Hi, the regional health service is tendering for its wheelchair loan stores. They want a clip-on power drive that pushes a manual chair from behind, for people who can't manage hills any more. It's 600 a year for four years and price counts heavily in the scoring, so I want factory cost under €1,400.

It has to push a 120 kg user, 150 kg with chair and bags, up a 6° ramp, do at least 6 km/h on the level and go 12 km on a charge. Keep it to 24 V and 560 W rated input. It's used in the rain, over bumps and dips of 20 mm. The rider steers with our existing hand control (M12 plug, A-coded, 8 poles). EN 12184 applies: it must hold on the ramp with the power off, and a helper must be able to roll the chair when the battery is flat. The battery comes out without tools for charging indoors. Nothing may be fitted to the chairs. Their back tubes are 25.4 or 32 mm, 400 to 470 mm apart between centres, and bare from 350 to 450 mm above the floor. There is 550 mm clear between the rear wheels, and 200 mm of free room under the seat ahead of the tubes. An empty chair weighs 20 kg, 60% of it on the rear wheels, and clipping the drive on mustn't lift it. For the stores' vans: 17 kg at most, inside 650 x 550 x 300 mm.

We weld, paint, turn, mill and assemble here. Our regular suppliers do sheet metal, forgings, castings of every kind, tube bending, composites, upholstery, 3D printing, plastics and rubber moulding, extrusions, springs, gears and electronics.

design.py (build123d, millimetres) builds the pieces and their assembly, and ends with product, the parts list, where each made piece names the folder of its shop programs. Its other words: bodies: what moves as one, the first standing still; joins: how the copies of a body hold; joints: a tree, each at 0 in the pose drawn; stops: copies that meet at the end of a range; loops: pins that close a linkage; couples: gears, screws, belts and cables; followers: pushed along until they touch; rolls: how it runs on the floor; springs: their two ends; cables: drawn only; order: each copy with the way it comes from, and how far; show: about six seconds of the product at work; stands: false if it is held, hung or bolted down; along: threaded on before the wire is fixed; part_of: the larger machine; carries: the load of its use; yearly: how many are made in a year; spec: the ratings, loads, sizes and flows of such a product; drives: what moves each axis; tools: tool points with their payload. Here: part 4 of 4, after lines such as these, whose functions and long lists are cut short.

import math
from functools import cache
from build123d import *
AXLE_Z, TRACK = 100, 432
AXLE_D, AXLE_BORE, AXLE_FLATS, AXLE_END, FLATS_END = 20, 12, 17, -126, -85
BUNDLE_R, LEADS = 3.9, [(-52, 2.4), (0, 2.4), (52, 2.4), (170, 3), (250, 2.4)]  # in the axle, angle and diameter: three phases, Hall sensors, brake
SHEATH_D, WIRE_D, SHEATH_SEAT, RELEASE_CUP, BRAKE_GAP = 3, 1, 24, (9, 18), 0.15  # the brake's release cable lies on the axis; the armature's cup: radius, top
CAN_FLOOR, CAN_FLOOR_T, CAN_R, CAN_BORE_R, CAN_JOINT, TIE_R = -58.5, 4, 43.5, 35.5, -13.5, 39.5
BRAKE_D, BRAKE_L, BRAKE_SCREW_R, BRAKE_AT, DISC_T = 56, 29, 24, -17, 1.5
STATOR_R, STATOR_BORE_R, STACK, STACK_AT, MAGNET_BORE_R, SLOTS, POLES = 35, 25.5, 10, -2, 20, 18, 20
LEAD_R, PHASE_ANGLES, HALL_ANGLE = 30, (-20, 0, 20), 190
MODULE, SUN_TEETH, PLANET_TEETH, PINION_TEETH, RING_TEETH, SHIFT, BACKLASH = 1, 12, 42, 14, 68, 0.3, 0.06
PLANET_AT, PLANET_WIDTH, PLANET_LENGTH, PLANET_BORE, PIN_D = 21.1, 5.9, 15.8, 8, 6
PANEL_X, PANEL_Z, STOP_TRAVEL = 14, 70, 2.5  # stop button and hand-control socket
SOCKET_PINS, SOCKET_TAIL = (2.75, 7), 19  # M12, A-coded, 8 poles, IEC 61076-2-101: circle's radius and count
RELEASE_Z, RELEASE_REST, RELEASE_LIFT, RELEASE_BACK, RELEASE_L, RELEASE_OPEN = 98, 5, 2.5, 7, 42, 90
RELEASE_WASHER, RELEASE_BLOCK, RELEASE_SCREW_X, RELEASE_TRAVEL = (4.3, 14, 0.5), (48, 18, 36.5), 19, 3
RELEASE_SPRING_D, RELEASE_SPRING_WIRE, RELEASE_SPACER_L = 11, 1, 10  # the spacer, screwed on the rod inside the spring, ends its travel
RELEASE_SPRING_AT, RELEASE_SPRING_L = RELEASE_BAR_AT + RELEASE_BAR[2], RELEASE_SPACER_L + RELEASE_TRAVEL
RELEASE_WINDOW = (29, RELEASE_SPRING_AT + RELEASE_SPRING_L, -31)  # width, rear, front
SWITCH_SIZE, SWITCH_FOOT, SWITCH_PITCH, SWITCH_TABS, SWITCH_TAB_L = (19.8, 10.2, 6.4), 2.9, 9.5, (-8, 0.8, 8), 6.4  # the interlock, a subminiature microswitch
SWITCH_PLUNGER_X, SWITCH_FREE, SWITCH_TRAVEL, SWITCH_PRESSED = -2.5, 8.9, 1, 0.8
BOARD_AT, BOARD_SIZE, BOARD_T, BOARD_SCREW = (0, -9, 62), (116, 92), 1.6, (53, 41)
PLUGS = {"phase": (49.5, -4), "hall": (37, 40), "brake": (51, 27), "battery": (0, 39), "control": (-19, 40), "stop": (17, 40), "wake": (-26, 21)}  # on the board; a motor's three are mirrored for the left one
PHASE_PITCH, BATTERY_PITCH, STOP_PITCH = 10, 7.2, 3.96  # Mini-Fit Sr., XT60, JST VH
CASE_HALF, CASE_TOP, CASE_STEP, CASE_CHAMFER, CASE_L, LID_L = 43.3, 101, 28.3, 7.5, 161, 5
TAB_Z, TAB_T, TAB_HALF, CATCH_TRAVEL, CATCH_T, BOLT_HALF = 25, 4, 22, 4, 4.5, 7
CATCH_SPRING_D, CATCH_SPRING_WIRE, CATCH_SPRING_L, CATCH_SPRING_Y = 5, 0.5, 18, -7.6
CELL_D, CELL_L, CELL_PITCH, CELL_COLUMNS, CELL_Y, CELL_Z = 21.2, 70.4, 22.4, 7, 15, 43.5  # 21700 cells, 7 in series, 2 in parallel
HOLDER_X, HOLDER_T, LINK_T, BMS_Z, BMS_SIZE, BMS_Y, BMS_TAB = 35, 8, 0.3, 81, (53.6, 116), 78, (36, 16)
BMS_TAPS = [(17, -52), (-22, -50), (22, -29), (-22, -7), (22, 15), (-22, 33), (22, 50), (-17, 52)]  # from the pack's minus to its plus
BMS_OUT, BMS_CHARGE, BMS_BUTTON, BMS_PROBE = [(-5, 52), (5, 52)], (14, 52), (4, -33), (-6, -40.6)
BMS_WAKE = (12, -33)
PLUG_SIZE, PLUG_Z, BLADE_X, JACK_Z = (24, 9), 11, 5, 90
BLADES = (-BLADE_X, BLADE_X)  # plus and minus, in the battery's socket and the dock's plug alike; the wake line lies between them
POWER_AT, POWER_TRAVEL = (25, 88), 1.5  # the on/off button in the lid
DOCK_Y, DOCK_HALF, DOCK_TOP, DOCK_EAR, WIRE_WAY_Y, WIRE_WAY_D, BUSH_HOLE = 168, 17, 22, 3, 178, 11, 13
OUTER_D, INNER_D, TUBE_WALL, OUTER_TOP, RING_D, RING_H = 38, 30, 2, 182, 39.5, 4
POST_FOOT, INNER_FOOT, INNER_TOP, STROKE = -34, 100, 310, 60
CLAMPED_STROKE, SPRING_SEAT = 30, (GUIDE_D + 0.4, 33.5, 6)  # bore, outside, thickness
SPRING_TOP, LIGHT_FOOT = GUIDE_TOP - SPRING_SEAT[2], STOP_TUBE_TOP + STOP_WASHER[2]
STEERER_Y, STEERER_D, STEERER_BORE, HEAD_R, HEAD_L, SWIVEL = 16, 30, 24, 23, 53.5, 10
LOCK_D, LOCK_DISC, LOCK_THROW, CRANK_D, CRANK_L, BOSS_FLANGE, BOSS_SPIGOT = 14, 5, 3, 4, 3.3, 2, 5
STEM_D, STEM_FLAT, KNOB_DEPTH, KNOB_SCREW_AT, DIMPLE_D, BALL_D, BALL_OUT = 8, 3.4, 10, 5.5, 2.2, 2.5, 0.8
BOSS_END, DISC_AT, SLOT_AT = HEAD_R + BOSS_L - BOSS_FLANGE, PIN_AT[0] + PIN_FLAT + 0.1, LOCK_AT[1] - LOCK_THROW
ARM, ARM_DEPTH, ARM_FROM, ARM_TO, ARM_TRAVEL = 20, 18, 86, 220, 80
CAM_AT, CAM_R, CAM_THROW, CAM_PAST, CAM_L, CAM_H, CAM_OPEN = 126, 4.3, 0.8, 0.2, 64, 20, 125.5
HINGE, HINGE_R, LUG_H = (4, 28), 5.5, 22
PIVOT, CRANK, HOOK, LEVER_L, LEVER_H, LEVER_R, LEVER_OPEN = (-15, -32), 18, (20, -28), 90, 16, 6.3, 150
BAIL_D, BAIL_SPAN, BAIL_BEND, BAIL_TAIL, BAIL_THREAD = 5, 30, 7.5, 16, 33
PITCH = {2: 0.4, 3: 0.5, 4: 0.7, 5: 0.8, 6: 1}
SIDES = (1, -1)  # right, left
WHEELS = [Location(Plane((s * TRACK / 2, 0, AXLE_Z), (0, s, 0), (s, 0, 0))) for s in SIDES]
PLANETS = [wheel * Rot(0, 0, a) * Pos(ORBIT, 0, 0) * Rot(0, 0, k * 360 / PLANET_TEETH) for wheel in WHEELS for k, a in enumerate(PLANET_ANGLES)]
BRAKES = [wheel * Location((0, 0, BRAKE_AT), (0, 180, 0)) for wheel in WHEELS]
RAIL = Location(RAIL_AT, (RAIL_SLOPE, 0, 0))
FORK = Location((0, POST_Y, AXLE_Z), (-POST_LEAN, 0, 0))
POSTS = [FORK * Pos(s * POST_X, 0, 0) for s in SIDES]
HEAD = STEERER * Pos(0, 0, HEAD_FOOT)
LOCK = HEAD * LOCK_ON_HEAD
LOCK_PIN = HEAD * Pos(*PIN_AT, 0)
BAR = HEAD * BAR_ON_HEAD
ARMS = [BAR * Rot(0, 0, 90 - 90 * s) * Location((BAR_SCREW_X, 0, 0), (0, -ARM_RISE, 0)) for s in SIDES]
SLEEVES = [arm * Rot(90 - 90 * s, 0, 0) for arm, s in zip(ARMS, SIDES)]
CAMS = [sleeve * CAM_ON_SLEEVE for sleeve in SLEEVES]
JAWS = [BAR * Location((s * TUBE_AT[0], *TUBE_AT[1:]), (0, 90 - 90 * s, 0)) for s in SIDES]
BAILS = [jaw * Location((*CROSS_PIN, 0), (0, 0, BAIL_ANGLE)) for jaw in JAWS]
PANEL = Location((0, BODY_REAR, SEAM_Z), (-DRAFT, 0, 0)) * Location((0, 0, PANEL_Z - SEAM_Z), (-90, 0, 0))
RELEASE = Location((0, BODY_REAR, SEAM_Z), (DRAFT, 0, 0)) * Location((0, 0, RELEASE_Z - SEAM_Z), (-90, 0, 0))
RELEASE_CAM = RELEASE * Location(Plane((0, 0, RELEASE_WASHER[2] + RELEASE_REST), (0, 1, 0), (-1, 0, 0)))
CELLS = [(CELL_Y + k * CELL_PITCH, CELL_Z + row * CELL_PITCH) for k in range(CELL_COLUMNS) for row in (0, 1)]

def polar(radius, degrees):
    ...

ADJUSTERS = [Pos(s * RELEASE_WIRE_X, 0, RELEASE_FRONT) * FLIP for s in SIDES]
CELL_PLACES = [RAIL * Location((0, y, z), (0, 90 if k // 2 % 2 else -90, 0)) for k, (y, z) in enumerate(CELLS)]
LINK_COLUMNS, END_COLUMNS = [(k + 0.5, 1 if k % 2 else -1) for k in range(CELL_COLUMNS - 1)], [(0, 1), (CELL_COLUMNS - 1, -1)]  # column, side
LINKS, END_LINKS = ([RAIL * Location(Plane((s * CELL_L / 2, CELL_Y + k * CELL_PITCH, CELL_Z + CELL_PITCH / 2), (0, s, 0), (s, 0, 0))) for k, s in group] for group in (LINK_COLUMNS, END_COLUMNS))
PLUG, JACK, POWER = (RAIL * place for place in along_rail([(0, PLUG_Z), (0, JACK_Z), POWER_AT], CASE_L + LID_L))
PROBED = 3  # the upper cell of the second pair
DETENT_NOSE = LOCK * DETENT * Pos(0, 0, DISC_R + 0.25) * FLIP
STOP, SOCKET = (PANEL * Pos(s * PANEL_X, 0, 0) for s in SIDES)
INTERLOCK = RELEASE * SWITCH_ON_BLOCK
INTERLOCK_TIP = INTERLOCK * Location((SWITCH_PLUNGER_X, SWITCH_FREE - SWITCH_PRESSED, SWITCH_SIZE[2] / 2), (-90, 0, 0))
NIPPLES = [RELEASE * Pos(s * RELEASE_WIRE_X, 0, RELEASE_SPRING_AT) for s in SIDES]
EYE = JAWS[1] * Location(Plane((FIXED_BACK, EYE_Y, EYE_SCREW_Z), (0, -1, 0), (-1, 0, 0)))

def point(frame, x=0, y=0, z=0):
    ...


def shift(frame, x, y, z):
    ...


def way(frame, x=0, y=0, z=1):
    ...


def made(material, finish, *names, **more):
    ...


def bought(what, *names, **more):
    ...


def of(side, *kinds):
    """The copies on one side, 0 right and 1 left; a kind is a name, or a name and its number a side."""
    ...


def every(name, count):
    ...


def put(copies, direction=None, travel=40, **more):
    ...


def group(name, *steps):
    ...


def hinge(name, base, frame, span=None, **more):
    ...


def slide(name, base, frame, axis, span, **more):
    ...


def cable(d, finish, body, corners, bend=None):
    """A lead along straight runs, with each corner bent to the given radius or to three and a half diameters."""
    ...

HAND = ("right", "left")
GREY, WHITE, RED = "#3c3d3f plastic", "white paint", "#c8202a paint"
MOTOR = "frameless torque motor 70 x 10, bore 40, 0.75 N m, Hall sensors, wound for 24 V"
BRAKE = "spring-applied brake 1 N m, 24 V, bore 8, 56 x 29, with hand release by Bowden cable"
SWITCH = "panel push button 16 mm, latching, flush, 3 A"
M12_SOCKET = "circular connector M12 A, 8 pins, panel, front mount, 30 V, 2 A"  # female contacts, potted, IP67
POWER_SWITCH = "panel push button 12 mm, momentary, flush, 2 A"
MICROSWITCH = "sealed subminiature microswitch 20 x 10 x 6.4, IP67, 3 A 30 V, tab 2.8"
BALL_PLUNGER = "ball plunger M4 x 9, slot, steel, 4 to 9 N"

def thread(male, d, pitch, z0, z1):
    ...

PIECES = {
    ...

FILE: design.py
    **made("PC-ABS V0", GREY, "Battery case", "Battery lid", "Battery cap", "Cell holder", "Dock"),
    **made("ABS", "chrome", "Hub cap"),
    **made("PA6-GF30", GREY, "Catch"),
    **made("acetal (POM)", "black plastic", "Post ring", "Piston", "Spring seat"),
    **made("TPU", "black plastic", "Cam pad"),
    **made("rubber NR", "black rubber", "Tyre", "Buffer"),
    **made("PA6-GF30", "#e6e6e4 plastic", "Liner"),
    **made("rubber NBR", "black rubber", "Lead grommet"),
    **made("FR4", "green", "Controller", "Battery board"),
    **bought(MOTOR, "Stator", material="laminated silicon steel", finish="steel", grams=89.2),
    **bought(MOTOR, "Windings", material="copper, potted", finish="copper", grams=102.9),
    **bought(MOTOR, "Magnet rotor", material="steel ring with neodymium magnets", finish="nickel", grams=71.6),
    **bought(MOTOR, "Hall board", material="copper wire in ptfe, glass-epoxy board", finish="green", grams=2.9),
    **bought(BRAKE, "Brake body", material="mild steel S235", finish="zinc steel", grams=254),
    **bought(BRAKE, "Brake plate", material="mild steel S235", finish="steel", grams=59),
    **bought(BRAKE, "Brake rotor", material="steel hub, aluminium disc with linings", finish="black linings", grams=25),
    **bought(SWITCH, "Stop switch", material="stainless steel 304", finish="stainless steel", grams=13.7, threads=thread(True, 16, 1, 0, -15)),
    **bought(SWITCH, "Stop button", material="stainless steel 304", finish=RED, grams=2.3),
    **bought("panel nut M16 x 1", "Switch nut", material="nickel brass", finish="nickel", grams=2.4, threads=thread(False, 16, 1, 0, 3)),
    **bought(M12_SOCKET, "Control socket", material="brass, nickel plated", finish="nickel", grams=18, threads=thread(True, 16, 1.5, -15, 0) + thread(False, 12, 1, -5, 4)),
    **bought(M12_SOCKET, "Socket insert", material="pa66", finish="black plastic", grams=2),
    **bought(M12_SOCKET, "Socket contacts", material="brass, gold plated", finish="gold", grams=1.13),
    **bought("panel nut M16 x 1.5", "Socket nut", material="nickel brass", finish="nickel", grams=2.8, threads=thread(False, 16, 1.5, 0, 3)),
    **bought("sealing cap M12 x 1 for a panel socket", "Socket cap", material="PA6", finish="black plastic", grams=1.7, threads=thread(True, 12, 1, -2, 4)),
    **bought(MICROSWITCH, "Interlock switch", material="pbt", finish="black plastic", grams=1.3),
    **bought(MICROSWITCH, "Interlock plunger", material="pbt", finish="red plastic", grams=0.02),
    **bought(MICROSWITCH, "Interlock tabs", material="brass", finish="silver-plated", grams=0.28),
    **bought("barrel adjuster M5 for a Bowden cable", "Cable adjuster", material="brass, nickel plated", finish="nickel", grams=4.3, threads=thread(True, 5, PITCH[5], -7, 6)),
    **bought("crimp nipple 4 x 5 for a 1 mm wire rope", "Cable nipple", material="brass", finish="brass", grams=0.5),
    **bought(POWER_SWITCH, "Power switch", material="stainless steel 304", finish="stainless steel", grams=5, threads=thread(True, 12, 0.75, 0, -12)),
    **bought(POWER_SWITCH, "Power button", material="stainless steel 304", finish="stainless steel", grams=0.8),
    **bought("panel nut M12 x 0.75", "Power nut", material="nickel brass", finish="nickel", grams=1.1, threads=thread(False, 12, 0.75, 0, 3)),
    **bought(BALL_PLUNGER, "Detent body", material="mild steel", finish="blackened steel", grams=0.67, threads=thread(True, 4, PITCH[4], -9, 0)),
    **bought(BALL_PLUNGER, "Detent ball", material="hardened steel", finish="hardened steel", grams=0.064),
    **bought("lithium-ion cell 21700, 3.6 V, 5 Ah, 15 A, 21.4 across at most", "Cell", material="steel", finish="blue plastic", grams=69),
    **bought("self-adhesive fish-paper insulating ring for 21700 cells", "Cell ring", material="card", finish="green", grams=0.08),
    **bought("film thermistor, NTC 10k, with leads", "Cell thermistor", material="PET", finish="amber plastic", grams=0.1),
    **bought("rubber dust cap for a 5.5 mm charging jack", "Jack cap", material="rubber EPDM", finish="black rubber", grams=0.4),
    **bought("rubber thread cap for M5", "Bail cap", material="rubber EPDM", finish="white plastic", grams=0.3),
    **bought("rubber washer for a 12 mm rod, 20 x 3", "Rebound ring", material="rubber NBR", finish="black rubber", grams=0.7),
    **bought("hexagon spacer M4 x 10, tapped through, 7 across flats", "Release spacer", material="brass, nickel plated", finish="nickel", grams=2.5, threads=thread(False, 4, PITCH[4], 0, RELEASE_SPACER_L)),
    **bought("thrust washer 4.3 x 14 x 0.5, hard stainless", "Release washer", material="stainless spring steel 301", finish="stainless steel", grams=0.55),
    **bought("bearing needle 6 x 28, hardened and ground, gauge 0 to -0.002", "Planet pin", material="bearing steel 100Cr6, hardened", finish="bright steel", grams=6.2),
    **bought("blade socket for battery packs, 2 poles of 40 A and 1 signal pole", "Battery socket", material="PC", finish="black plastic", grams=8),
    **bought("nylon cable bush for an 11 mm hole", "Wire bush", material="PA6", finish="black plastic", grams=0.3),
    **bought("blade plug for battery docks, 2 poles of 40 A and 1 signal pole", "Dock plug", material="PC", finish="black plastic", grams=8),
    **bought("thermal pad 56 x 16 x 1.5, 3 W/mK", "Thermal pad", material="silicone", finish="grey rubber", grams=3.5),
    **bought("rotary shaft seal 20 x 30 x 5, type A, nbr", "Axle seal", material="rubber", finish="black rubber", grams=5),
    **bought("flanged composite bush 6 x 8 x 8, flange 12", "Planet bush", material="mild steel strip with sintered bronze and PTFE lining", finish="tin-plated steel", grams=1.8),
    **bought("flanged plain bush 30 x 34 x 16, flange 42, plastic", "Head bush", material="acetal (POM)", finish="white plastic", grams=6),
    **bought("parallel key DIN6885 A 2 x 2 x 8, steel C45", "Key", material="steel C45", finish="bright steel", grams=0.24),
    **bought("mudguard washer M6, 25 x 1.5, zinc steel", "Stop washer", material="mild steel S235", finish="zinc steel", grams=5.4),
    **bought("swing eye bolt DIN444 M4 x 40, stainless A2", "Eye bolt", material="stainless steel 304", finish="stainless steel", grams=5.5, threads=[{"male": True, "d": 4, "pitch": 0.7, "from": [0, 16, 0], "to": [0, 40, 0]}]),
    **bought("BEARING 6004", "Axle bearing inner ring", "Axle bearing outer ring"),
    **bought("BEARING 6901", "Stub bearing inner ring", "Stub bearing outer ring"),
    **bought("BEARING 688", "Rotor bearing inner ring", "Rotor bearing outer ring"),
    **bought("ORING 140x1.5", "Cover O-ring"), **bought("ORING 30x1.5", "Wiper"), **bought("FOOT 14x3", "Bumper"), **bought("JACK 5.5x2.1", "Charging jack"),
    **bought("ISO2338 3x8", "Piston pin"), **bought("ISO2338 4x20", "Cam pin", "Release pin", "Arm pin"), **bought("ISO2338 5x40", "Hinge pin"), **bought("ISO2338 5x16", "Lever pin"),
    **bought("ISO4762 M3x35", "Brake screw"), **bought("ISO4762 M4x6", "Clip screw", finish="blackened steel"), **bought("ISO4762 M4x12", "Ring screw"),
    **bought("ISO4762 M4x20", "Cover screw", finish="blackened steel"), **bought("ISO4762 M4x25", "Carrier screw"), **bought("ISO4762 M4x40", "Tie screw"), **bought("ISO4762 M5x10", "Axle screw"),
    **bought("ISO4762 M6x20", "Clamp screw"), **bought("ISO4762 M6x40", "Bar screw", finish="zinc steel"),  # both class 10.9
    **bought("ISO4026 M6x10", "Axle set screw"), **bought("ISO4026 M6x16", "Gib screw"), **bought("ISO4026 M4x8", "Knob screw"),
    **bought("ISO4762 M2x10", "Interlock screw"), **bought("ISO7380 M4x12", "Keeper screw"), **bought("ISO4035 M6", "Gib nut"), **bought("ISO4035 M5", "Adjuster nut"),
    **bought("ISO7380 M3x8", "Board screw"), **bought("ISO7380 M4x10", "Head screw", "Eye screw", "Release screw", finish="stainless steel"), **bought("ISO7380 M4x16", "Fender screw", "Dock screw"), **bought("ISO7380 M5x12", "Belly screw"),
    **bought("ISO10642 M4x16", "Rail screw"), **bought("ISO10642 M3x10", "Liner screw", finish="stainless steel"), **bought("TAPPING 2.9x13", "Cap screw", "Battery screw"), **bought("TAPPING 3.9x16", "Shell screw"),
    **bought("ROD M6x170", "Post rod"), **bought("ISO7040 M6", "Post nut"), **bought("DIN6799 6", "Pin clip", finish="stainless steel"),
    **bought("ISO7089 M4", "Rail washer"), **bought("ISO10511 M4", "Rail nut", "Release lock nut"), **bought("ISO4032 M5", "Bail nut"), **bought("ISO4032 M4", "Clip nut"), **bought("ISO4035 M8x1", "Jack nut"),
}
PIECES["Bail"]["threads"] = [{"male": True, "d": BAIL_D, "pitch": PITCH[BAIL_D], "from": [-BAIL_TAIL, 0, s * BAIL_SPAN / 2], "to": [BAIL_THREAD - BAIL_TAIL, 0, s * BAIL_SPAN / 2]} for s in SIDES]

BODIES = {
    "base": ["Chassis-1"],
    "stop button": ["Stop button-1"],
    "battery": ["Battery case-1", "Battery lid-1", "Battery cap-1", "Battery board-1", "Battery socket-1", "Charging jack-1", "Jack nut-1", "Catch spring-1", *every("Battery screw", 4),
                *every("Cell holder", 2), *every("Cell", len(CELLS)), *every("Cell link", len(LINKS)), *every("End link", 2),
                *every("Cell ring", len(CELLS)), "Cell thermistor-1", "Jack cap-1", "Power switch-1", "Power nut-1"],
    "power button": ["Power button-1"],
    "release rod": ["Eye bolt-1", "Release bar-1", "Release spacer-1", "Release lock nut-1", *every("Cable nipple", 2)],
    "freewheel": ["Release lever-1", "Release pin-1"],
    "interlock": ["Interlock plunger-1"],
    "catch": ["Catch-1"],
    "fork": ["Yoke-1", "Steerer-1", "Head cap-1", *every("Head screw", 4), *[copy for side in (0, 1) for copy in of(side, "Inner post", "Piston", ("Piston pin", 2))]],
    "head": ["Bracket-1", "Lock sleeve-1", "Detent body-1", "Crossbar-1", *[copy for side in (0, 1) for copy in of(side, "Head bush", "Bumper", "Bar screw", "Sleeve", "Sleeve plug", "Gib", ("Gib screw", 4), ("Gib nut", 4), "Keeper screw", ("Cam pad", 2))]],
    "knob": ["Lock bolt-1", "Lock knob-1", "Knob screw-1"],
    "lock pin": ["Lock pin-1"],
    "detent": ["Detent ball-1"],
}
# Welds: ultrasonic for lid and fenders, spot welds on the cells, TIG all round where an arm meets its jaw; that pair is then heat-treated to T6 as one
# TIG seams also join the sleeves' backs and, dressed flush, the crossbar's flanges to the bracket; these four are then heat-treated to T6 as one, and the head is bored last
JOINS = [["Lock sleeve-1", "Bracket-1", "press"], ["Battery lid-1", "Battery case-1", "weld"], ["Battery socket-1", "Battery lid-1", "glue"], ["Steerer-1", "Yoke-1", "press"], ["Wire bush-1", "Rail-1", "press"]]
JOINS += [[copy, "Bracket-1", "weld"] for copy in (*every("Sleeve", 2), "Crossbar-1")] + [["Release pin-1", "Release lever-1", "press"]]
JOINS += [["Socket insert-1", "Control socket-1", "glue"], ["Jack cap-1", "Charging jack-1", "press"], ["Cell thermistor-1", f"Cell-{PROBED + 1}", "glue"]]
JOINS += [[cell_copy, other, "glue"] for cell_copy, insulator in zip(every("Cell", len(CELLS)), every("Cell ring", len(CELLS))) for other in (insulator, *every("Cell holder", 2))]
JOINS += [[holder, "Battery case-1", "glue"] for holder in every("Cell holder", 2)]
JOINS += [[f"Cell link-{k + 1}", f"Cell-{2 * k + n}", "weld"] for k in range(len(LINKS)) for n in (1, 2, 3, 4)]
JOINS += [[f"End link-{n + 1}", f"Cell-{2 * k + row}", "weld"] for n, (k, _) in enumerate(END_COLUMNS) for row in (1, 2)]
JOINTS = [
    slide("stop button", "base", STOP, way(STOP, z=-1), [0, STOP_TRAVEL]),
    slide("battery", "base", RAIL, way(RAIL, 0, -1, 0), [0, CASE_L], comes_out=True, after={"catch": CATCH_TRAVEL}, holds_by=["Catch-1", "Rail-1"]),
    slide("catch", "battery", RAIL * Pos(0, -2, TAB_Z), way(RAIL), [0, CATCH_TRAVEL]),
    slide("fork", "base", FORK * Pos(0, 0, OUTER_TOP), way(FORK), [-STROKE, 0]),
    slide("power button", "battery", POWER, way(POWER), [0, POWER_TRAVEL]),
    slide("release rod", "base", RELEASE, way(RELEASE), [0, RELEASE_TRAVEL]),
    hinge("freewheel", "release rod", RELEASE_CAM, [0, RELEASE_OPEN], holds_by=["Release lever-1", "Release washer-1"]),
    slide("interlock", "base", INTERLOCK_TIP, way(INTERLOCK_TIP, z=-1), [-SWITCH_PRESSED, SWITCH_TRAVEL - SWITCH_PRESSED]),
    hinge("head", "fork", HEAD, [-SWIVEL, SWIVEL], after={"knob": 180}, holds_by=["Lock pin-1", "Yoke-1"]),
    hinge("knob", "head", LOCK, [0, 180], holds_by=["Detent ball-1", "Lock bolt-1"]),
    slide("lock pin", "head", LOCK_PIN, way(LOCK_PIN), [0, 2 * LOCK_THROW]),
    slide("detent", "head", DETENT_NOSE, way(DETENT_NOSE, z=-1), [0, BALL_OUT]),
]
STOPS = [
    {"joint": "battery", "at": 0, "between": ["Battery socket-1", "Dock plug-1"]},
    *[{"joint": "catch", "at": at, "between": ["Catch-1", "Battery cap-1"]} for at in (0, CATCH_TRAVEL)],
    {"joint": "fork", "at": 0, "between": ["Piston-1", "Rebound ring-1"]}, {"joint": "fork", "at": -STROKE, "between": ["Piston-1", "Spring seat-1"]},
    {"joint": "release rod", "at": RELEASE_TRAVEL, "between": ["Release spacer-1", "Release block-1"]},
    *[{"joint": "freewheel", "at": at, "between": ["Release lever-1", other]} for at, other in ((0, "Upper shell-1"), (RELEASE_OPEN, "Eye bolt-1"))],
    {"joint": "head", "at": SWIVEL, "between": ["Bumper-1", "Yoke-1"]}, {"joint": "head", "at": -SWIVEL, "between": ["Bumper-2", "Yoke-1"]},
    *[{"joint": "knob", "at": at, "between": ["Lock bolt-1", "Lock pin-1"]} for at in (0, 180)],
]
SPRINGS = [{"copy": "Catch spring-1", "from": ["catch", point(RAIL, 0, CATCH_SPRING_Y, TAB_Z + TAB_T / 2)], "to": ["battery", point(RAIL, 0, CATCH_SPRING_Y, TAB_Z + TAB_T / 2 + CATCH_SPRING_L)]},
           {"copy": "Release spring-1", "from": ["release rod", point(RELEASE, z=RELEASE_SPRING_AT)], "to": ["base", point(RELEASE, z=RELEASE_WINDOW[1])]}]
LOOPS = [{"between": ["lock pin", "knob"], "type": "slot", "at": point(LOCK, LOCK_THROW, 0, DISC_AT - CRANK_L / 2), "axis": way(LOCK), "along": way(HEAD, 0, 1, 0)}]
FOLLOWERS = [{"joint": "detent", "between": ["Detent ball-1", "Lock bolt-1"], "toward": -1},
             {"joint": "release rod", "between": ["Release lever-1", "Release washer-1"], "toward": -1},
             {"joint": "interlock", "between": ["Interlock plunger-1", "Release bar-1"], "toward": -1}]
COUPLES, DRIVES = [], []
for side, hand in enumerate(HAND):
    wheel, rotor, arm_name, cam, lever, bail_name, jaw, armature, seat = (f"{hand} {name}" for name in ("wheel", "rotor", "arm", "cam", "lever", "bail", "jaw", "armature", "spring seat"))
    one = lambda name: of(side, name)[0]
    first_pad = of(side, ("Cam pad", 2))[0]
    along_x = lambda frame: Location(frame.position, (0, 90, 0))
    BODIES |= {
        wheel: of(side, "Wheel shell", "Tyre", "Motor cover", "Hub cap", "Ring gear", ("Ring screw", 6), ("Cover screw", 6), ("Cap screw", 3), "Cover O-ring", "Axle seal", "Axle bearing outer ring", "Stub bearing outer ring"),
        rotor: of(side, "Rotor shaft", "Rotor hub", "Magnet rotor", "Key", "Brake rotor", ("Rotor bearing inner ring", 2)),
        armature: of(side, "Brake plate"),
        seat: of(side, "Spring seat", "Post spring"),
        arm_name: of(side, "Arm", "Arm pin", "Fixed jaw") + [f"Liner-{2 * side + 1}"] + of(2 * side, ("Liner screw", 2)) + ["Cable eye-1", "Eye screw-1", "Clip screw-1", "Clip nut-1"] * side,
        cam: of(side, "Cam lever", "Cam pin"),
        lever: of(side, "Clamp lever", "Lever pin"),
        bail_name: of(side, "Bail", "Cross pin", ("Pin clip", 2), ("Bail nut", 4), ("Bail cap", 2)),
        jaw: of(side, "Outer jaw", "Hinge pin") + [f"Liner-{2 * side + 2}"] + of(2 * side + 1, ("Liner screw", 2)),
    }
    JOINS += [[one(a), one(b), how] for a, b, how in (
        ("Axle", "Axle clamp", "clamp"), ("Fender", "Shroud", "weld"), ("Tyre", "Wheel shell", "glue"), ("Axle seal", "Motor cover", "press"),
        ("Axle bearing outer ring", "Motor cover", "press"), ("Stub bearing outer ring", "Wheel shell", "press"),
        ("Stator", "Motor housing", "glue"), ("Magnet rotor", "Rotor hub", "glue"), ("Rotor hub", "Rotor shaft", "press"),
        ("Lead grommet", "Axle", "press"), ("Sleeve plug", "Sleeve", "glue"), ("Arm", "Fixed jaw", "weld"), ("Arm pin", "Arm", "press"),
        ("Post ring", "Outer post", "snap"), ("Buffer", "Guide tube", "press"), ("Rebound ring", "Stop tube", "press"),
        ("Cam pin", "Cam lever", "press"), ("Lever pin", "Clamp lever", "press"), ("Hinge pin", "Outer jaw", "press"))]
    JOINS += [[one("Outer post"), "Chassis-1", "press"], [one("Inner post"), "Yoke-1", "press"]]
    JOINS += [[one("Head bush"), "Bracket-1", "press"], [one("Bumper"), "Bracket-1", "glue"], [one("Thermal pad"), "Chassis-1", "glue"]]
    JOINS += [[pin, one("Gear plate"), "press"] for pin in of(side, ("Planet pin", 3))] + [[pin, one("Inner post"), "press"] for pin in of(side, ("Piston pin", 2))]
    JOINS += [[ring_copy, one("Rotor shaft"), "press"] for ring_copy in of(side, ("Rotor bearing inner ring", 2))]
    JOINS += [[cap, one("Bail"), "press"] for cap in of(side, ("Bail cap", 2))]
    JOINTS += [
        hinge(wheel, "base", along_x(WHEELS[side])),
        hinge(rotor, "base", along_x(WHEELS[side])),
        slide(armature, "base", BRAKES[side], way(BRAKES[side]), [0, BRAKE_GAP]),
        slide(seat, "base", POSTS[side] * Pos(0, 0, SPRING_TOP), way(FORK), [CLAMPED_STROKE - STROKE, 0]),
        slide(arm_name, "head", ARMS[side] * Pos(CAM_AT, 0, 0), way(ARMS[side], 1, 0, 0), [-ARM_TRAVEL, 0], after={cam: CAM_OPEN, lever: LEVER_OPEN}, holds_by=[first_pad, one("Arm")]),
        hinge(cam, "head", CAMS[side], [0, CAM_OPEN], holds_by=[one("Cam lever"), first_pad]),
        hinge(lever, arm_name, JAWS[side] * Pos(*PIVOT, 0), [0, LEVER_OPEN], holds_by="hand"),  # shut, the bail's pull holds it past centre against its stop
        hinge(bail_name, lever, BAILS[side]),
        hinge(jaw, arm_name, JAWS[side] * Pos(*HINGE, 0)),
    ]
    for k, (wheel_copy, pinion_copy) in enumerate(zip(of(side, ("Planet wheel", 3)), of(side, ("Planet pinion", 3)))):
        name, n = f"{hand} planet {k + 1}", 3 * side + k
        BODIES[name] = [pinion_copy, wheel_copy, *of(n, ("Planet bush", 2))]
        JOINS += [[wheel_copy, pinion_copy, "glue"]] + [[bush, pinion_copy, "press"] for bush in of(n, ("Planet bush", 2))]
        JOINTS.append(hinge(name, "base", along_x(PLANETS[n] * Pos(0, 0, PLANET_AT))))
        COUPLES.append({"follows": name, "drive": wheel, "ratio": RING_TEETH / PINION_TEETH, "between": [pinion_copy, one("Ring gear")]})
    COUPLES.append({"follows": rotor, "drive": f"{hand} planet 1", "ratio": -PLANET_TEETH / SUN_TEETH, "between": [one("Rotor shaft"), f"Planet wheel-{3 * side + 1}"]})
    # The rest of the rod's lift takes up the cable's slack and stretch
    COUPLES.append({"follows": armature, "drive": "release rod", "ratio": BRAKE_GAP / RELEASE_TRAVEL, "cable": True})
    FOLLOWERS.append({"joint": seat, "between": of(side, "Spring seat", "Piston"), "toward": 1})
    DRIVES.append({"joint": wheel, "by": of(side, "Stator", "Magnet rotor"), "rated": 11, "peak": 25, "speed": 1092, "brake": True})  # 3100 rpm through 17 : 1; the brake holds 17 N m, about where the tyre skids
    LOOPS.append({"between": [bail_name, jaw], "at": point(JAWS[side], *HOOK), "axis": way(JAWS[side])})
    STOPS += [{"joint": arm_name, "at": at, "between": of(side, *pair)} for at, pair in ((0, ("Arm pin", "Gib")), (-ARM_TRAVEL, ("Arm", "Sleeve plug")))]
    STOPS += [{"joint": seat, "at": at, "between": of(side, "Spring seat", other)} for at, other in ((0, "Stop tube"), (CLAMPED_STROKE - STROKE, "Buffer"))]
    STOPS += [{"joint": lever, "at": at, "between": of(side, "Clamp lever", "Fixed jaw")} for at in (0, LEVER_OPEN)]
    STOPS += [{"joint": cam, "at": at, "between": of(side, "Cam lever", other)} for at, other in ((0, "Sleeve"), (CAM_OPEN, "Clamp lever"))]
    SPRINGS.append({"copy": one("Post spring"), "from": ["base", point(POSTS[side], z=POST_FOOT)], "to": [seat, point(POSTS[side], z=SPRING_TOP)]})
    SPRINGS.append({"copy": one("Light spring"), "from": ["base", point(POSTS[side], z=LIGHT_FOOT)], "to": ["fork", point(POSTS[side], z=INNER_TOP)]})


def wheel_steps(side):
    """Builds one hub motor on the bench."""
    hand, out, back = HAND[side], way(WHEELS[side]), way(WHEELS[side], z=-1)
    here = lambda *kinds: of(side, *kinds)
    rotor_bearing = lambda k: [f"Rotor bearing {name} ring-{2 * side + k}" for name in ("inner", "outer")]
    planets = [group(f"{hand} planet {k + 1}", put(of(n, "Planet pinion")), put(of(n, "Planet wheel"), back), put(f"Planet bush-{2 * n + 1}", back), put(f"Planet bush-{2 * n + 2}", out))
               for k, n in enumerate(range(3 * side, 3 * side + 3))]
    return [
        group(f"{hand} magnets", put(here("Rotor hub")), put(here("Magnet rotor"), out)),
        group(f"{hand} rotor", put(here("Gear plate")), put(here(("Planet pin", 3)), out), put(rotor_bearing(2), back), put(here("Rotor shaft"), out, 70), put(f"@{hand} magnets", back, 60)),
        group(f"{hand} can", put(here("Axle")), put(here("Lead grommet"), back), put(here("Brake housing"), out), put(here(("Axle screw", 4)), out, 70)),
        *planets,
        group(f"{hand} motor", put(here("Motor housing")), put(rotor_bearing(1), out), put(here("Stator", "Windings", "Hall board"), out, 50), put(f"@{hand} rotor", out, 60),
              put(here("Key"), [0, 0, 1], 50), put(here("Brake disc"), back), put(here("Brake body", "Brake plate", "Brake rotor"), back), put(here(("Brake screw", 3)), back, 50),
              put(f"@{hand} can", back, 60), put(here(("Tie screw", 3)), out, 60), *[put(f"@{planet['group']}", out) for planet in planets], put(here("Carrier"), out), put(here(("Carrier screw", 3)), out)),
        group(f"{hand} shell", put(here("Wheel shell")), put(here("Stub bearing inner ring", "Stub bearing outer ring"), back, 90), put(here("Ring gear"), back, 80), put(here(("Ring screw", 6)), out),
              put(here("Hub cap"), out), put(here(("Cap screw", 3)), back, 80), put(here("Tyre"), back, 60)),
        group(f"{hand} cover", put(here("Motor cover")), put(here("Axle bearing inner ring", "Axle bearing outer ring"), out, 80), put(here("Axle seal"), back), put(here("Cover O-ring"), out)),
        group(f"{hand} wheel", put(f"@{hand} motor"), put(f"@{hand} shell", out, 90), put(f"@{hand} cover", back, 130), put(here(("Cover screw", 6)), back, 90)),
        group(f"{hand} fender", put(here("Shroud")), put(here("Fender"), out)),
        put(here("Axle clamp"), [0, 0, 1]), put(f"@{hand} fender", out), put(here(("Fender screw", 3)), out, 150),
        put(f"@{hand} wheel", out, 180), put(here(("Clamp screw", 4), "Axle set screw"), [0, 0, 1]),
    ]


def post_steps(side):
    hand, top, here = HAND[side], way(FORK), lambda *kinds: of(side, *kinds)
    return [
        put(here("Outer post"), top, 150), put(here("Post rod"), top, 240),
        *[put(here(name), top, 230) for name in ("Guide tube", "Buffer", "Post spring", "Spring seat", "Stop tube")],
        group(f"{hand} plunger", put(here("Inner post")), put(here("Piston"), way(FORK, z=-1)), *[put(pin, [s, 0, 0]) for pin, s in zip(here(("Piston pin", 2)), SIDES)]),
        put(f"@{hand} plunger", top, 110),
        group(f"{hand} post ring", put(here("Post ring")), put(here("Wiper"), top)),
        put(f"@{hand} post ring", top, 170), put(here("Rebound ring"), top, 210), put(here("Stop washer"), top, 210), put(here("Post nut"), top, 210),
        put(here("Light spring"), top, 210),
    ]


def arm_steps(side):
    hand, jaw, here = HAND[side], JAWS[side], lambda *kinds: of(side, *kinds)
    inner_liner, outer_liner = here(("Liner", 2))
    eye = [put("Cable eye-1", way(EYE), 15), put(["Eye screw-1", "Clip screw-1"], way(EYE), 20), put("Clip nut-1", way(EYE, z=-1), 20)] * side
    return [
        group(f"{hand} weldment", put(here("Fixed jaw")), put(here("Arm"), way(jaw, -1, 0, 0))),
        group(f"{hand} jaw", put(here("Outer jaw")), put(outer_liner, way(jaw, -1, 0, 0)), put(here(("Liner screw", 4))[2:], way(jaw, -1, 0, 0))),
        group(f"{hand} clamp", put(f"@{hand} weldment"), put(here("Arm pin"), way(SLEEVES[side], 0, 1, 0)), *eye, put(inner_liner, way(jaw, 1, 0, 0)), put(here(("Liner screw", 4))[:2], way(jaw, 1, 0, 0)),
              put(here("Clamp lever"), way(jaw, 0, -1, 0)), put(here("Lever pin"), way(jaw), 50), put(here("Cross pin"), way(jaw), 60), put(here(("Pin clip", 2)), way(BAILS[side], 0, -1, 0)),
              put(here(("Bail nut", 4))[:2], way(BAILS[side], 0, -1, 0)), put(here("Bail"), way(BAILS[side], 1, 0, 0), 100), put(here(("Bail nut", 4))[2:], way(BAILS[side], -1, 0, 0)),
              put(here(("Bail cap", 2)), way(BAILS[side], -1, 0, 0)),
              put(f"@{hand} jaw", turn={"at": point(jaw, *HOOK), "axis": way(jaw), "angle": -25}, path=[shift(jaw, -7, -2.5, 0), shift(jaw, 0, 12, 0), shift(jaw, 50, 0, 0)]),
              put(here("Hinge pin"), way(jaw), 60)),
    ]


def sleeve_steps(side):
    """Fits an arm and its lock to the welded head."""
    sleeve, here = SLEEVES[side], lambda *kinds: of(side, *kinds)
    out, rear, front = way(sleeve, 1, 0, 0), way(sleeve, 0, 1, 0), way(sleeve, 0, -1, 0)
    return [
        put(here("Sleeve plug"), out, 170), put(here("Bar screw"), front, 60), put(f"@{HAND[side]} clamp", out, 70),
        put(here("Gib"), path=[shift(sleeve, 45, 0, 0), shift(sleeve, 0, 50, 0)]), put(here("Keeper screw", ("Gib screw", 4)), rear), put(here(("Gib nut", 4)), rear),
        put(here(("Cam pad", 2)), front), put(here("Cam lever"), front), put(here("Cam pin"), way(sleeve)),
    ]


def release_steps():
    """Builds the freewheel lever into the upper shell."""
    out, below = way(RELEASE), way(RELEASE, 0, 1, 0)
    return [
        put("Release block-1", path=[shift(RELEASE, 0, 0, -5), [0, 0, -60]]), put(every("Release screw", 2), out),
        put("Release spring-1", below), put("Release spacer-1", path=[shift(RELEASE, 0, 0, -34), [0, 0, -60]]),
        put("Release bar-1", below), put(every("Cable nipple", 2), below),
        put("@release lever", out, 50), put("Release lock nut-1", path=[shift(RELEASE, 0, 0, -20), [0, 0, -60]]),
        *[put(f"@{hand} adjuster", path=[shift(RELEASE, 0, 0, -12), [0, 0, -60]]) for hand in HAND],
        put(["Interlock switch-1", "Interlock tabs-1", "Interlock plunger-1"], below), put(every("Interlock screw", 2), below),
    ]


def into_plug(name, s=1, dx=0, dy=0, height=28):
    """The last run of a lead, down into its plug on the controller."""
    x, y = BOARD_AT[0] + s * PLUGS[name][0] + dx, BOARD_AT[1] + PLUGS[name][1] + dy
    return [(x, y, BOARD_AT[2] + height), (x, y, BOARD_AT[2] + BOARD_T)]


def motor_leads(side):
    """From the windings, the Hall board and the brake, past the brake and through the axle."""
    wheel, s = WHEELS[side], SIDES[side]
    starts = [(LEAD_R + 0.4, a, STACK_AT - 15) for a in PHASE_ANGLES] + [(LEAD_R + 0.6, HALL_ANGLE, STACK_AT - 6.2), (BRAKE_D / 2 + 1.3, 270, BRAKE_AT - 14.4)]
    ends = [into_plug("phase", s, dy=-PHASE_PITCH * k, height=38 + 3.1 * k) for k in (-1, 0, 1)] + [into_plug("hall", s, height=36), into_plug("brake", s, height=31)]
    run = lambda r, a, z, slot: [point(wheel, *polar(*at), level) for at, level in (((r, a), z), ((r, a), CAN_FLOOR + 7.3), ((BUNDLE_R, slot), CAN_FLOOR + 7.3), ((BUNDLE_R, slot), AXLE_END - 14))]
    return [cable(d, f"{colour} rubber", "base", run(*start, slot) + end) for (slot, d), start, end, colour in zip(LEADS, starts, ends, ("yellow", "green", "blue", "black", "red"))]


def release_cable(side):
    """The Bowden cable: its sheath from the brake's back through the axle to its adjuster, and its wire's bare ends."""
    s, brake, adjuster = SIDES[side], BRAKES[side], RELEASE * ADJUSTERS[side]
    corners = [point(brake, z=SHEATH_SEAT), (s * 62, 0, AXLE_Z), point(adjuster, z=34), point(adjuster, z=8)]
    sheath = cable(SHEATH_D, "black rubber", "base", corners, 25)
    ends = [[f"{HAND[side]} armature", point(brake, z=RELEASE_CUP[1] - 2), way(brake)], ["release rod", point(NIPPLES[side], z=5), way(RELEASE)]]
    return [sheath, {"d": WIRE_D, "finish": "steel", "through": [ends[0], *sheath["through"], ends[1]]}]

def battery_leads():
    """From the cell links to the battery board, and from there to the socket, the button, the thermistor and the jack."""
    at = lambda x, y, z: point(RAIL, x, y, z)
    onto = lambda x, y, z: [at(x, BMS_Y + y, z), at(x, BMS_Y + y, BMS_Z + BOARD_T)]
    leads = []
    for (k, s), pad in zip([END_COLUMNS[0], *LINK_COLUMNS, END_COLUMNS[1]], BMS_TAPS):
        d = 2.6 if (k, s) in END_COLUMNS else 1.2
        x, y, z = s * (CELL_L / 2 + LINK_T + d / 2), CELL_Y + k * CELL_PITCH, 87.5 + 2.3 * d
        leads.append(cable(d, "red rubber" if k else "black rubber", "battery", [at(x, y, BMS_Z - 6), at(x, y, z), *onto(*pad, z)]))
    down = lambda x, top, blade: [at(u, CASE_L + 0.8, z) for u, z in ((x, top), (x, 70), (blade, 40), (blade, PLUG_Z + PLUG_SIZE[1] / 2 + 2))]  # past the jack, to its contact
    for (x, y), blade, colour in zip(BMS_OUT, BLADES, ("red rubber", "black rubber")):
        leads.append(cable(2.6, colour, "battery", [*onto(x, y, 93)[::-1], *down(2.3 * x, 93, blade)]))
    leads.append(cable(1.2, "blue rubber", "battery", [*onto(*BMS_WAKE, 93)[::-1], at(8, 140, 96), *down(8, 96, 0)]))
    x, z = POWER_AT
    leads.append(cable(1.4, "grey rubber", "battery", [at(x, CASE_L + LID_L - 23, z), at(x, 137, z), at(x - 12, 120, z + 7), *onto(*BMS_BUTTON, z + 7)]))
    leads.append(cable(1, "grey rubber", "battery", [at(BMS_PROBE[0], BMS_Y + BMS_PROBE[1], level) for level in (CELLS[PROBED][1] + CELL_D / 2 + 0.5, BMS_Z)]))
    return leads + [cable(2, "grey rubber", "battery", [at(0, CASE_L + LID_L - 13, JACK_Z), at(0, 146, JACK_Z), *onto(*BMS_CHARGE, JACK_Z + 6)])]


# Rails: 25.2 V (21 to 29.4), 30 A from the pack, through the battery board's fuse and switches, the blades and two 2.5 mm2 PTFE leads to J1 of the controller.
#   The button on the lid, the rider's on the hand control (through the dock's third blade) or a charger wakes the board, which pre-charges the controller and then switches on.
#   It switches off at a long press and when undocked or idle. The charger has a switch of its own on the cells' side, so the blades are dead while it is plugged in.
#   The drive stops at 3.2 V a cell. On the rest, about 10 Wh, the rider's push key holds both brakes off at a third of their voltage, 2 W, to roll by the handrims.
#   The controller keeps the pack's current under 30 A, so the peak torque is there up to half speed; on a full pack it brakes by shorting the windings.
#   24 V switched, 1.2 A, through the rider's stop on the hand control, the freewheel lever's interlock and the rear stop button, in series: it feeds both brakes and the 12 V converter,
#   so either stop, or a pulled plug, drops the brakes and takes the bridges' gate drive. The freewheel lever takes the gate drive too, and lifts both brakes without power.
#   12 V, 0.2 A, converter U2: six gate drivers.  5 V, 0.3 A, converter U3: Hall sensors and hand control.  3.3 V, 0.1 A, U4: processor, shunt amplifiers, motion sensor.
# Each motor: three 1.5 mm2 silicone phase leads from its bridge (14 A rated, 28 A peak), five cores from its Hall sensors to the processor, two cores from its brake's switch (0.38 A); all through the axle.
#   Their crimped contacts pass the seal, the bearing and the shroud bare, and are clicked into the plugs' housings afterwards.
# Hand control, sold apart: six cores (5 V behind a diode, ground, three signals behind 10k and a clamp each, wake) and the stop loop's two from the sealed rear socket.
# Charger, 29.4 V 2 A: two cores from the jack to the battery board,
#   which also takes a tap from each cell link, two cores from the button and two from the thermistor on the cells.
CABLES = [*motor_leads(0), *motor_leads(1), *release_cable(0), *release_cable(1), *battery_leads()]
SERVICE_LOOP = [(-40, 68, 112), (-28, 52, 86)]  # slack to plug the battery's leads in with the deck lifted; water drips off it behind the controller
# J1 has its plus on the right and the dock on the left, so the two leads cross under the deck.
CABLES += [cable(2.6, colour, "base", [*[point(RAIL, x, WIRE_WAY_Y - 2.7, z) for x, z in ((blade, PLUG_Z), (-s * 2.2, 1), (-s * 2.2, s * 2 - 24))], *[(x + s * 3, y, z + s * 2) for x, y, z in SERVICE_LOOP],
                                       *into_plug("battery", dx=s * BATTERY_PITCH / 2, height=36)]) for s, blade, colour in zip(SIDES, BLADES, ("red rubber", "black rubber"))]
CABLES += [cable(1.2, "blue rubber", "base", [point(RAIL, 0, DOCK_Y + 6, PLUG_Z), *[point(RAIL, 0, WIRE_WAY_Y + 1, z) for z in (PLUG_Z, -20)], (-44, 66, 117), (-33, 53, 84), *into_plug("wake", height=28)])]
CABLES += [cable(d, "grey rubber", "base", [point(frame, 0, y, -depth), point(frame, 0, y, -depth - 7), (frame.position.X, 54, 88 - y), *into_plug(name, dx=dx, height=26 - y)])
           for d, frame, y, depth, name, dx in ((3.6, SOCKET, 0, SOCKET_TAIL, "control", 0), (1.6, STOP, 0, 33, "stop", STOP_PITCH / 2), (1.6, SOCKET, SOCKET_PINS[0], SOCKET_TAIL, "stop", -STOP_PITCH / 2))]
CABLES += [cable(1.6, "red rubber", "base", [point(frame, x, 0, -depth), point(frame, x, 0, -56), *[point(INTERLOCK, tab, -y, SWITCH_SIZE[2] / 2) for y in (20, SWITCH_FOOT + SWITCH_TAB_L)]])
           for frame, x, depth, tab in ((STOP, -4, 33, SWITCH_TABS[0]), (SOCKET, SOCKET_PINS[0], SOCKET_TAIL, SWITCH_TABS[1]))]

UP, DOWN, RIGHT, LEFT = [0, 0, 1], [0, 0, -1], [1, 0, 0], [-1, 0, 0]
ORDER = [
    put("Chassis-1"), put(every("Thermal pad", 2), UP, 60), put("Controller-1", UP, 60), put(every("Board screw", 4), UP, 60),
    *wheel_steps(0), *wheel_steps(1),
    group("dock", put("Dock-1"), put("Dock plug-1", way(RAIL, z=-1))),
    group("rail", put("Rail-1"), put("Wire bush-1", way(RAIL, z=-1))),
    group("release lever", put("Release lever-1"), put("Eye bolt-1", way(RELEASE, z=-1)), put("Release pin-1", RIGHT), put("Release washer-1", way(RELEASE, z=-1), 50)),
    *[group(f"{hand} adjuster", put(of(side, "Cable adjuster")), put(of(side, "Adjuster nut"), way(RELEASE))) for side, hand in enumerate(HAND)],
    group("deck", put("Upper shell-1"), put("@rail", way(RAIL), 60), put("@dock", way(RAIL), 60), put(every("Rail screw", 2) + every("Dock screw", 2), way(RAIL), 70),
          *[put(every(name, 4), path=[shift(RAIL, 0, 0, -10), [0, -10, -90]]) for name in ("Rail washer", "Rail nut")], *release_steps()),
    put("@deck", way(FORK), 200), *post_steps(0), *post_steps(1),
    group("belly", put("Lower shell-1"), put(["Stop switch-1", "Stop button-1"], way(PANEL)), put("Switch nut-1", way(PANEL, z=-1)),
          put(["Control socket-1", "Socket insert-1", "Socket contacts-1"], way(PANEL)), put("Socket nut-1", way(PANEL, z=-1)), put("Socket cap-1", way(PANEL))),
    put("@belly", DOWN, 90), put(every("Belly screw", 4), DOWN), put(every("Shell screw", 4), DOWN, 100),
    group("yoke", put("Yoke-1"), put("Steerer-1", way(FORK, z=-1), 110)),
    put("@yoke", way(FORK), 70),
    *arm_steps(0), *arm_steps(1),
    group("socket", put("Bracket-1"), *[put(copy, way(BAR, 0, -1, 0)) for copy in every("Sleeve", 2)], put("Crossbar-1", way(BAR, 0, -1, 0))),
    group("head", put("@socket"), put("Head bush-1", way(HEAD, z=-1)), put("Head bush-2", way(HEAD)), put(every("Bumper", 2), way(HEAD, 0, 1, 0)),
          put("Lock pin-1", way(HEAD, z=-1), 50), put("Lock bolt-1", RIGHT), put("Lock sleeve-1", RIGHT), put("Lock knob-1", RIGHT), put("Knob screw-1", way(LOCK, 0, 1, 0)),
          put(["Detent body-1", "Detent ball-1"], way(DETENT_NOSE, z=-1)), *sleeve_steps(0), *sleeve_steps(1)),
    put("@head", way(HEAD), 100), put("Head cap-1", way(HEAD)), put(every("Head screw", 4), way(HEAD)),
    group("cells", put("Cell holder-1"), put(every("Cell", len(CELLS)), LEFT, 90), put("Cell thermistor-1", way(RAIL)), put("Battery board-1", LEFT, 90), put("Cell holder-2", LEFT),
          *[put([f"Cell ring-{k + 1}" for k, place in enumerate(CELL_PLACES) if way(place)[0] * s > 0], [s, 0, 0]) for s in SIDES],
          *[put([f"{kind}-{n + 1}" for kind, links in (("Cell link", LINK_COLUMNS), ("End link", END_COLUMNS)) for n, (_, at) in enumerate(links) if at == s], [s, 0, 0]) for s in SIDES]),
    group("lid", put("Battery lid-1"), put("Battery socket-1", way(PLUG)), put("Charging jack-1", way(PLUG, z=-1)), put("Jack nut-1", way(PLUG)), put("Jack cap-1", way(PLUG, z=-1)),
          put(["Power switch-1", "Power button-1"], way(PLUG, z=-1)), put("Power nut-1", way(PLUG))),
    group("nose", put("Battery cap-1"), put("Catch spring-1", way(PLUG, z=-1)), put("Catch-1", way(PLUG, z=-1))),
    group("battery", put("Battery case-1"), put("@cells", way(PLUG, z=-1), 180), put("@lid", way(PLUG, z=-1))),
    put("@battery", way(PLUG), 200), put("@nose", way(RAIL), 120), put(every("Battery screw", 4), way(PLUG)),
]

PRELOAD, THRUST = 350, 220  # newtons: the chair presses the drive on the floor, and both wheels push it at rated torque

product = {
    "name": "Clip-on wheelchair drive",
    "yearly": 600,
    "pieces": PIECES,
    "bodies": BODIES,
    "joins": JOINS,
    "joints": JOINTS,
    "stops": STOPS,
    "loops": LOOPS,
    "followers": FOLLOWERS,
    "couples": COUPLES,
    "springs": SPRINGS,
    "drives": DRIVES,
    "rolls": {"along": [0, -1, 0], "wheels": [[f"{hand} wheel", f"Tyre-{side + 1}"] for side, hand in enumerate(HAND)]},
    "cables": CABLES,
    "order": ORDER,
    "show": [
        {"move": {f"{hand} {name}": to for hand in HAND for name, to in (("lever", LEVER_OPEN), ("cam", CAM_OPEN))}, "seconds": 0.7},
        {"move": {f"{hand} arm": -ARM_TRAVEL / 2 for hand in HAND}, "seconds": 0.6},
        {"move": {"right cam": 0, "left cam": 0, "fork": -CLAMPED_STROKE, "freewheel": RELEASE_OPEN}, "seconds": 0.7},
        {"move": {"right lever": 0, "left lever": 0}, "seconds": 0.7},
        {"move": {"freewheel": 0}, "seconds": 0.4},
        {"move": {"roll": 700}, "seconds": 1.6},
        {"move": {"roll": 1000, "fork": -STROKE + 5, "knob": 180}, "seconds": 0.8},
        {"move": {"roll": 1250, "fork": -STROKE / 2, "head": SWIVEL - 1}, "seconds": 0.7},
        {"move": {"roll": 1400, "head": 0}, "seconds": 0.7},
    ],
    "tools": [{"on": f"Fixed jaw-{side + 1}", "at": point(jaw), "payload_kg": round(PRELOAD / 2 / 9.81)} for side, jaw in enumerate(JAWS)],
    "carries": [{"on": every("Fixed jaw", 2), "newtons": PRELOAD}],
    "stands": False,  # its weight lies behind the axle, and the chair holds it upright
    "part_of": "manual wheelchair",
    "spec": {
        "grams": 14000,
        "volts": 24,
        "watts": 560,
        # The thrust acts at the floor, so it also twists each arm by about 50 N m.
        "loads": [{"on": copy, "newtons": THRUST / 2, "way": [0, 1, 0], "at": [point(jaw)[0], 0, 0]} for copy, jaw in zip(every("Fixed jaw", 2), JAWS)]
        + [{"joint": f"{hand} wheel", "newton_metres": 11} for hand in HAND],
    },
}
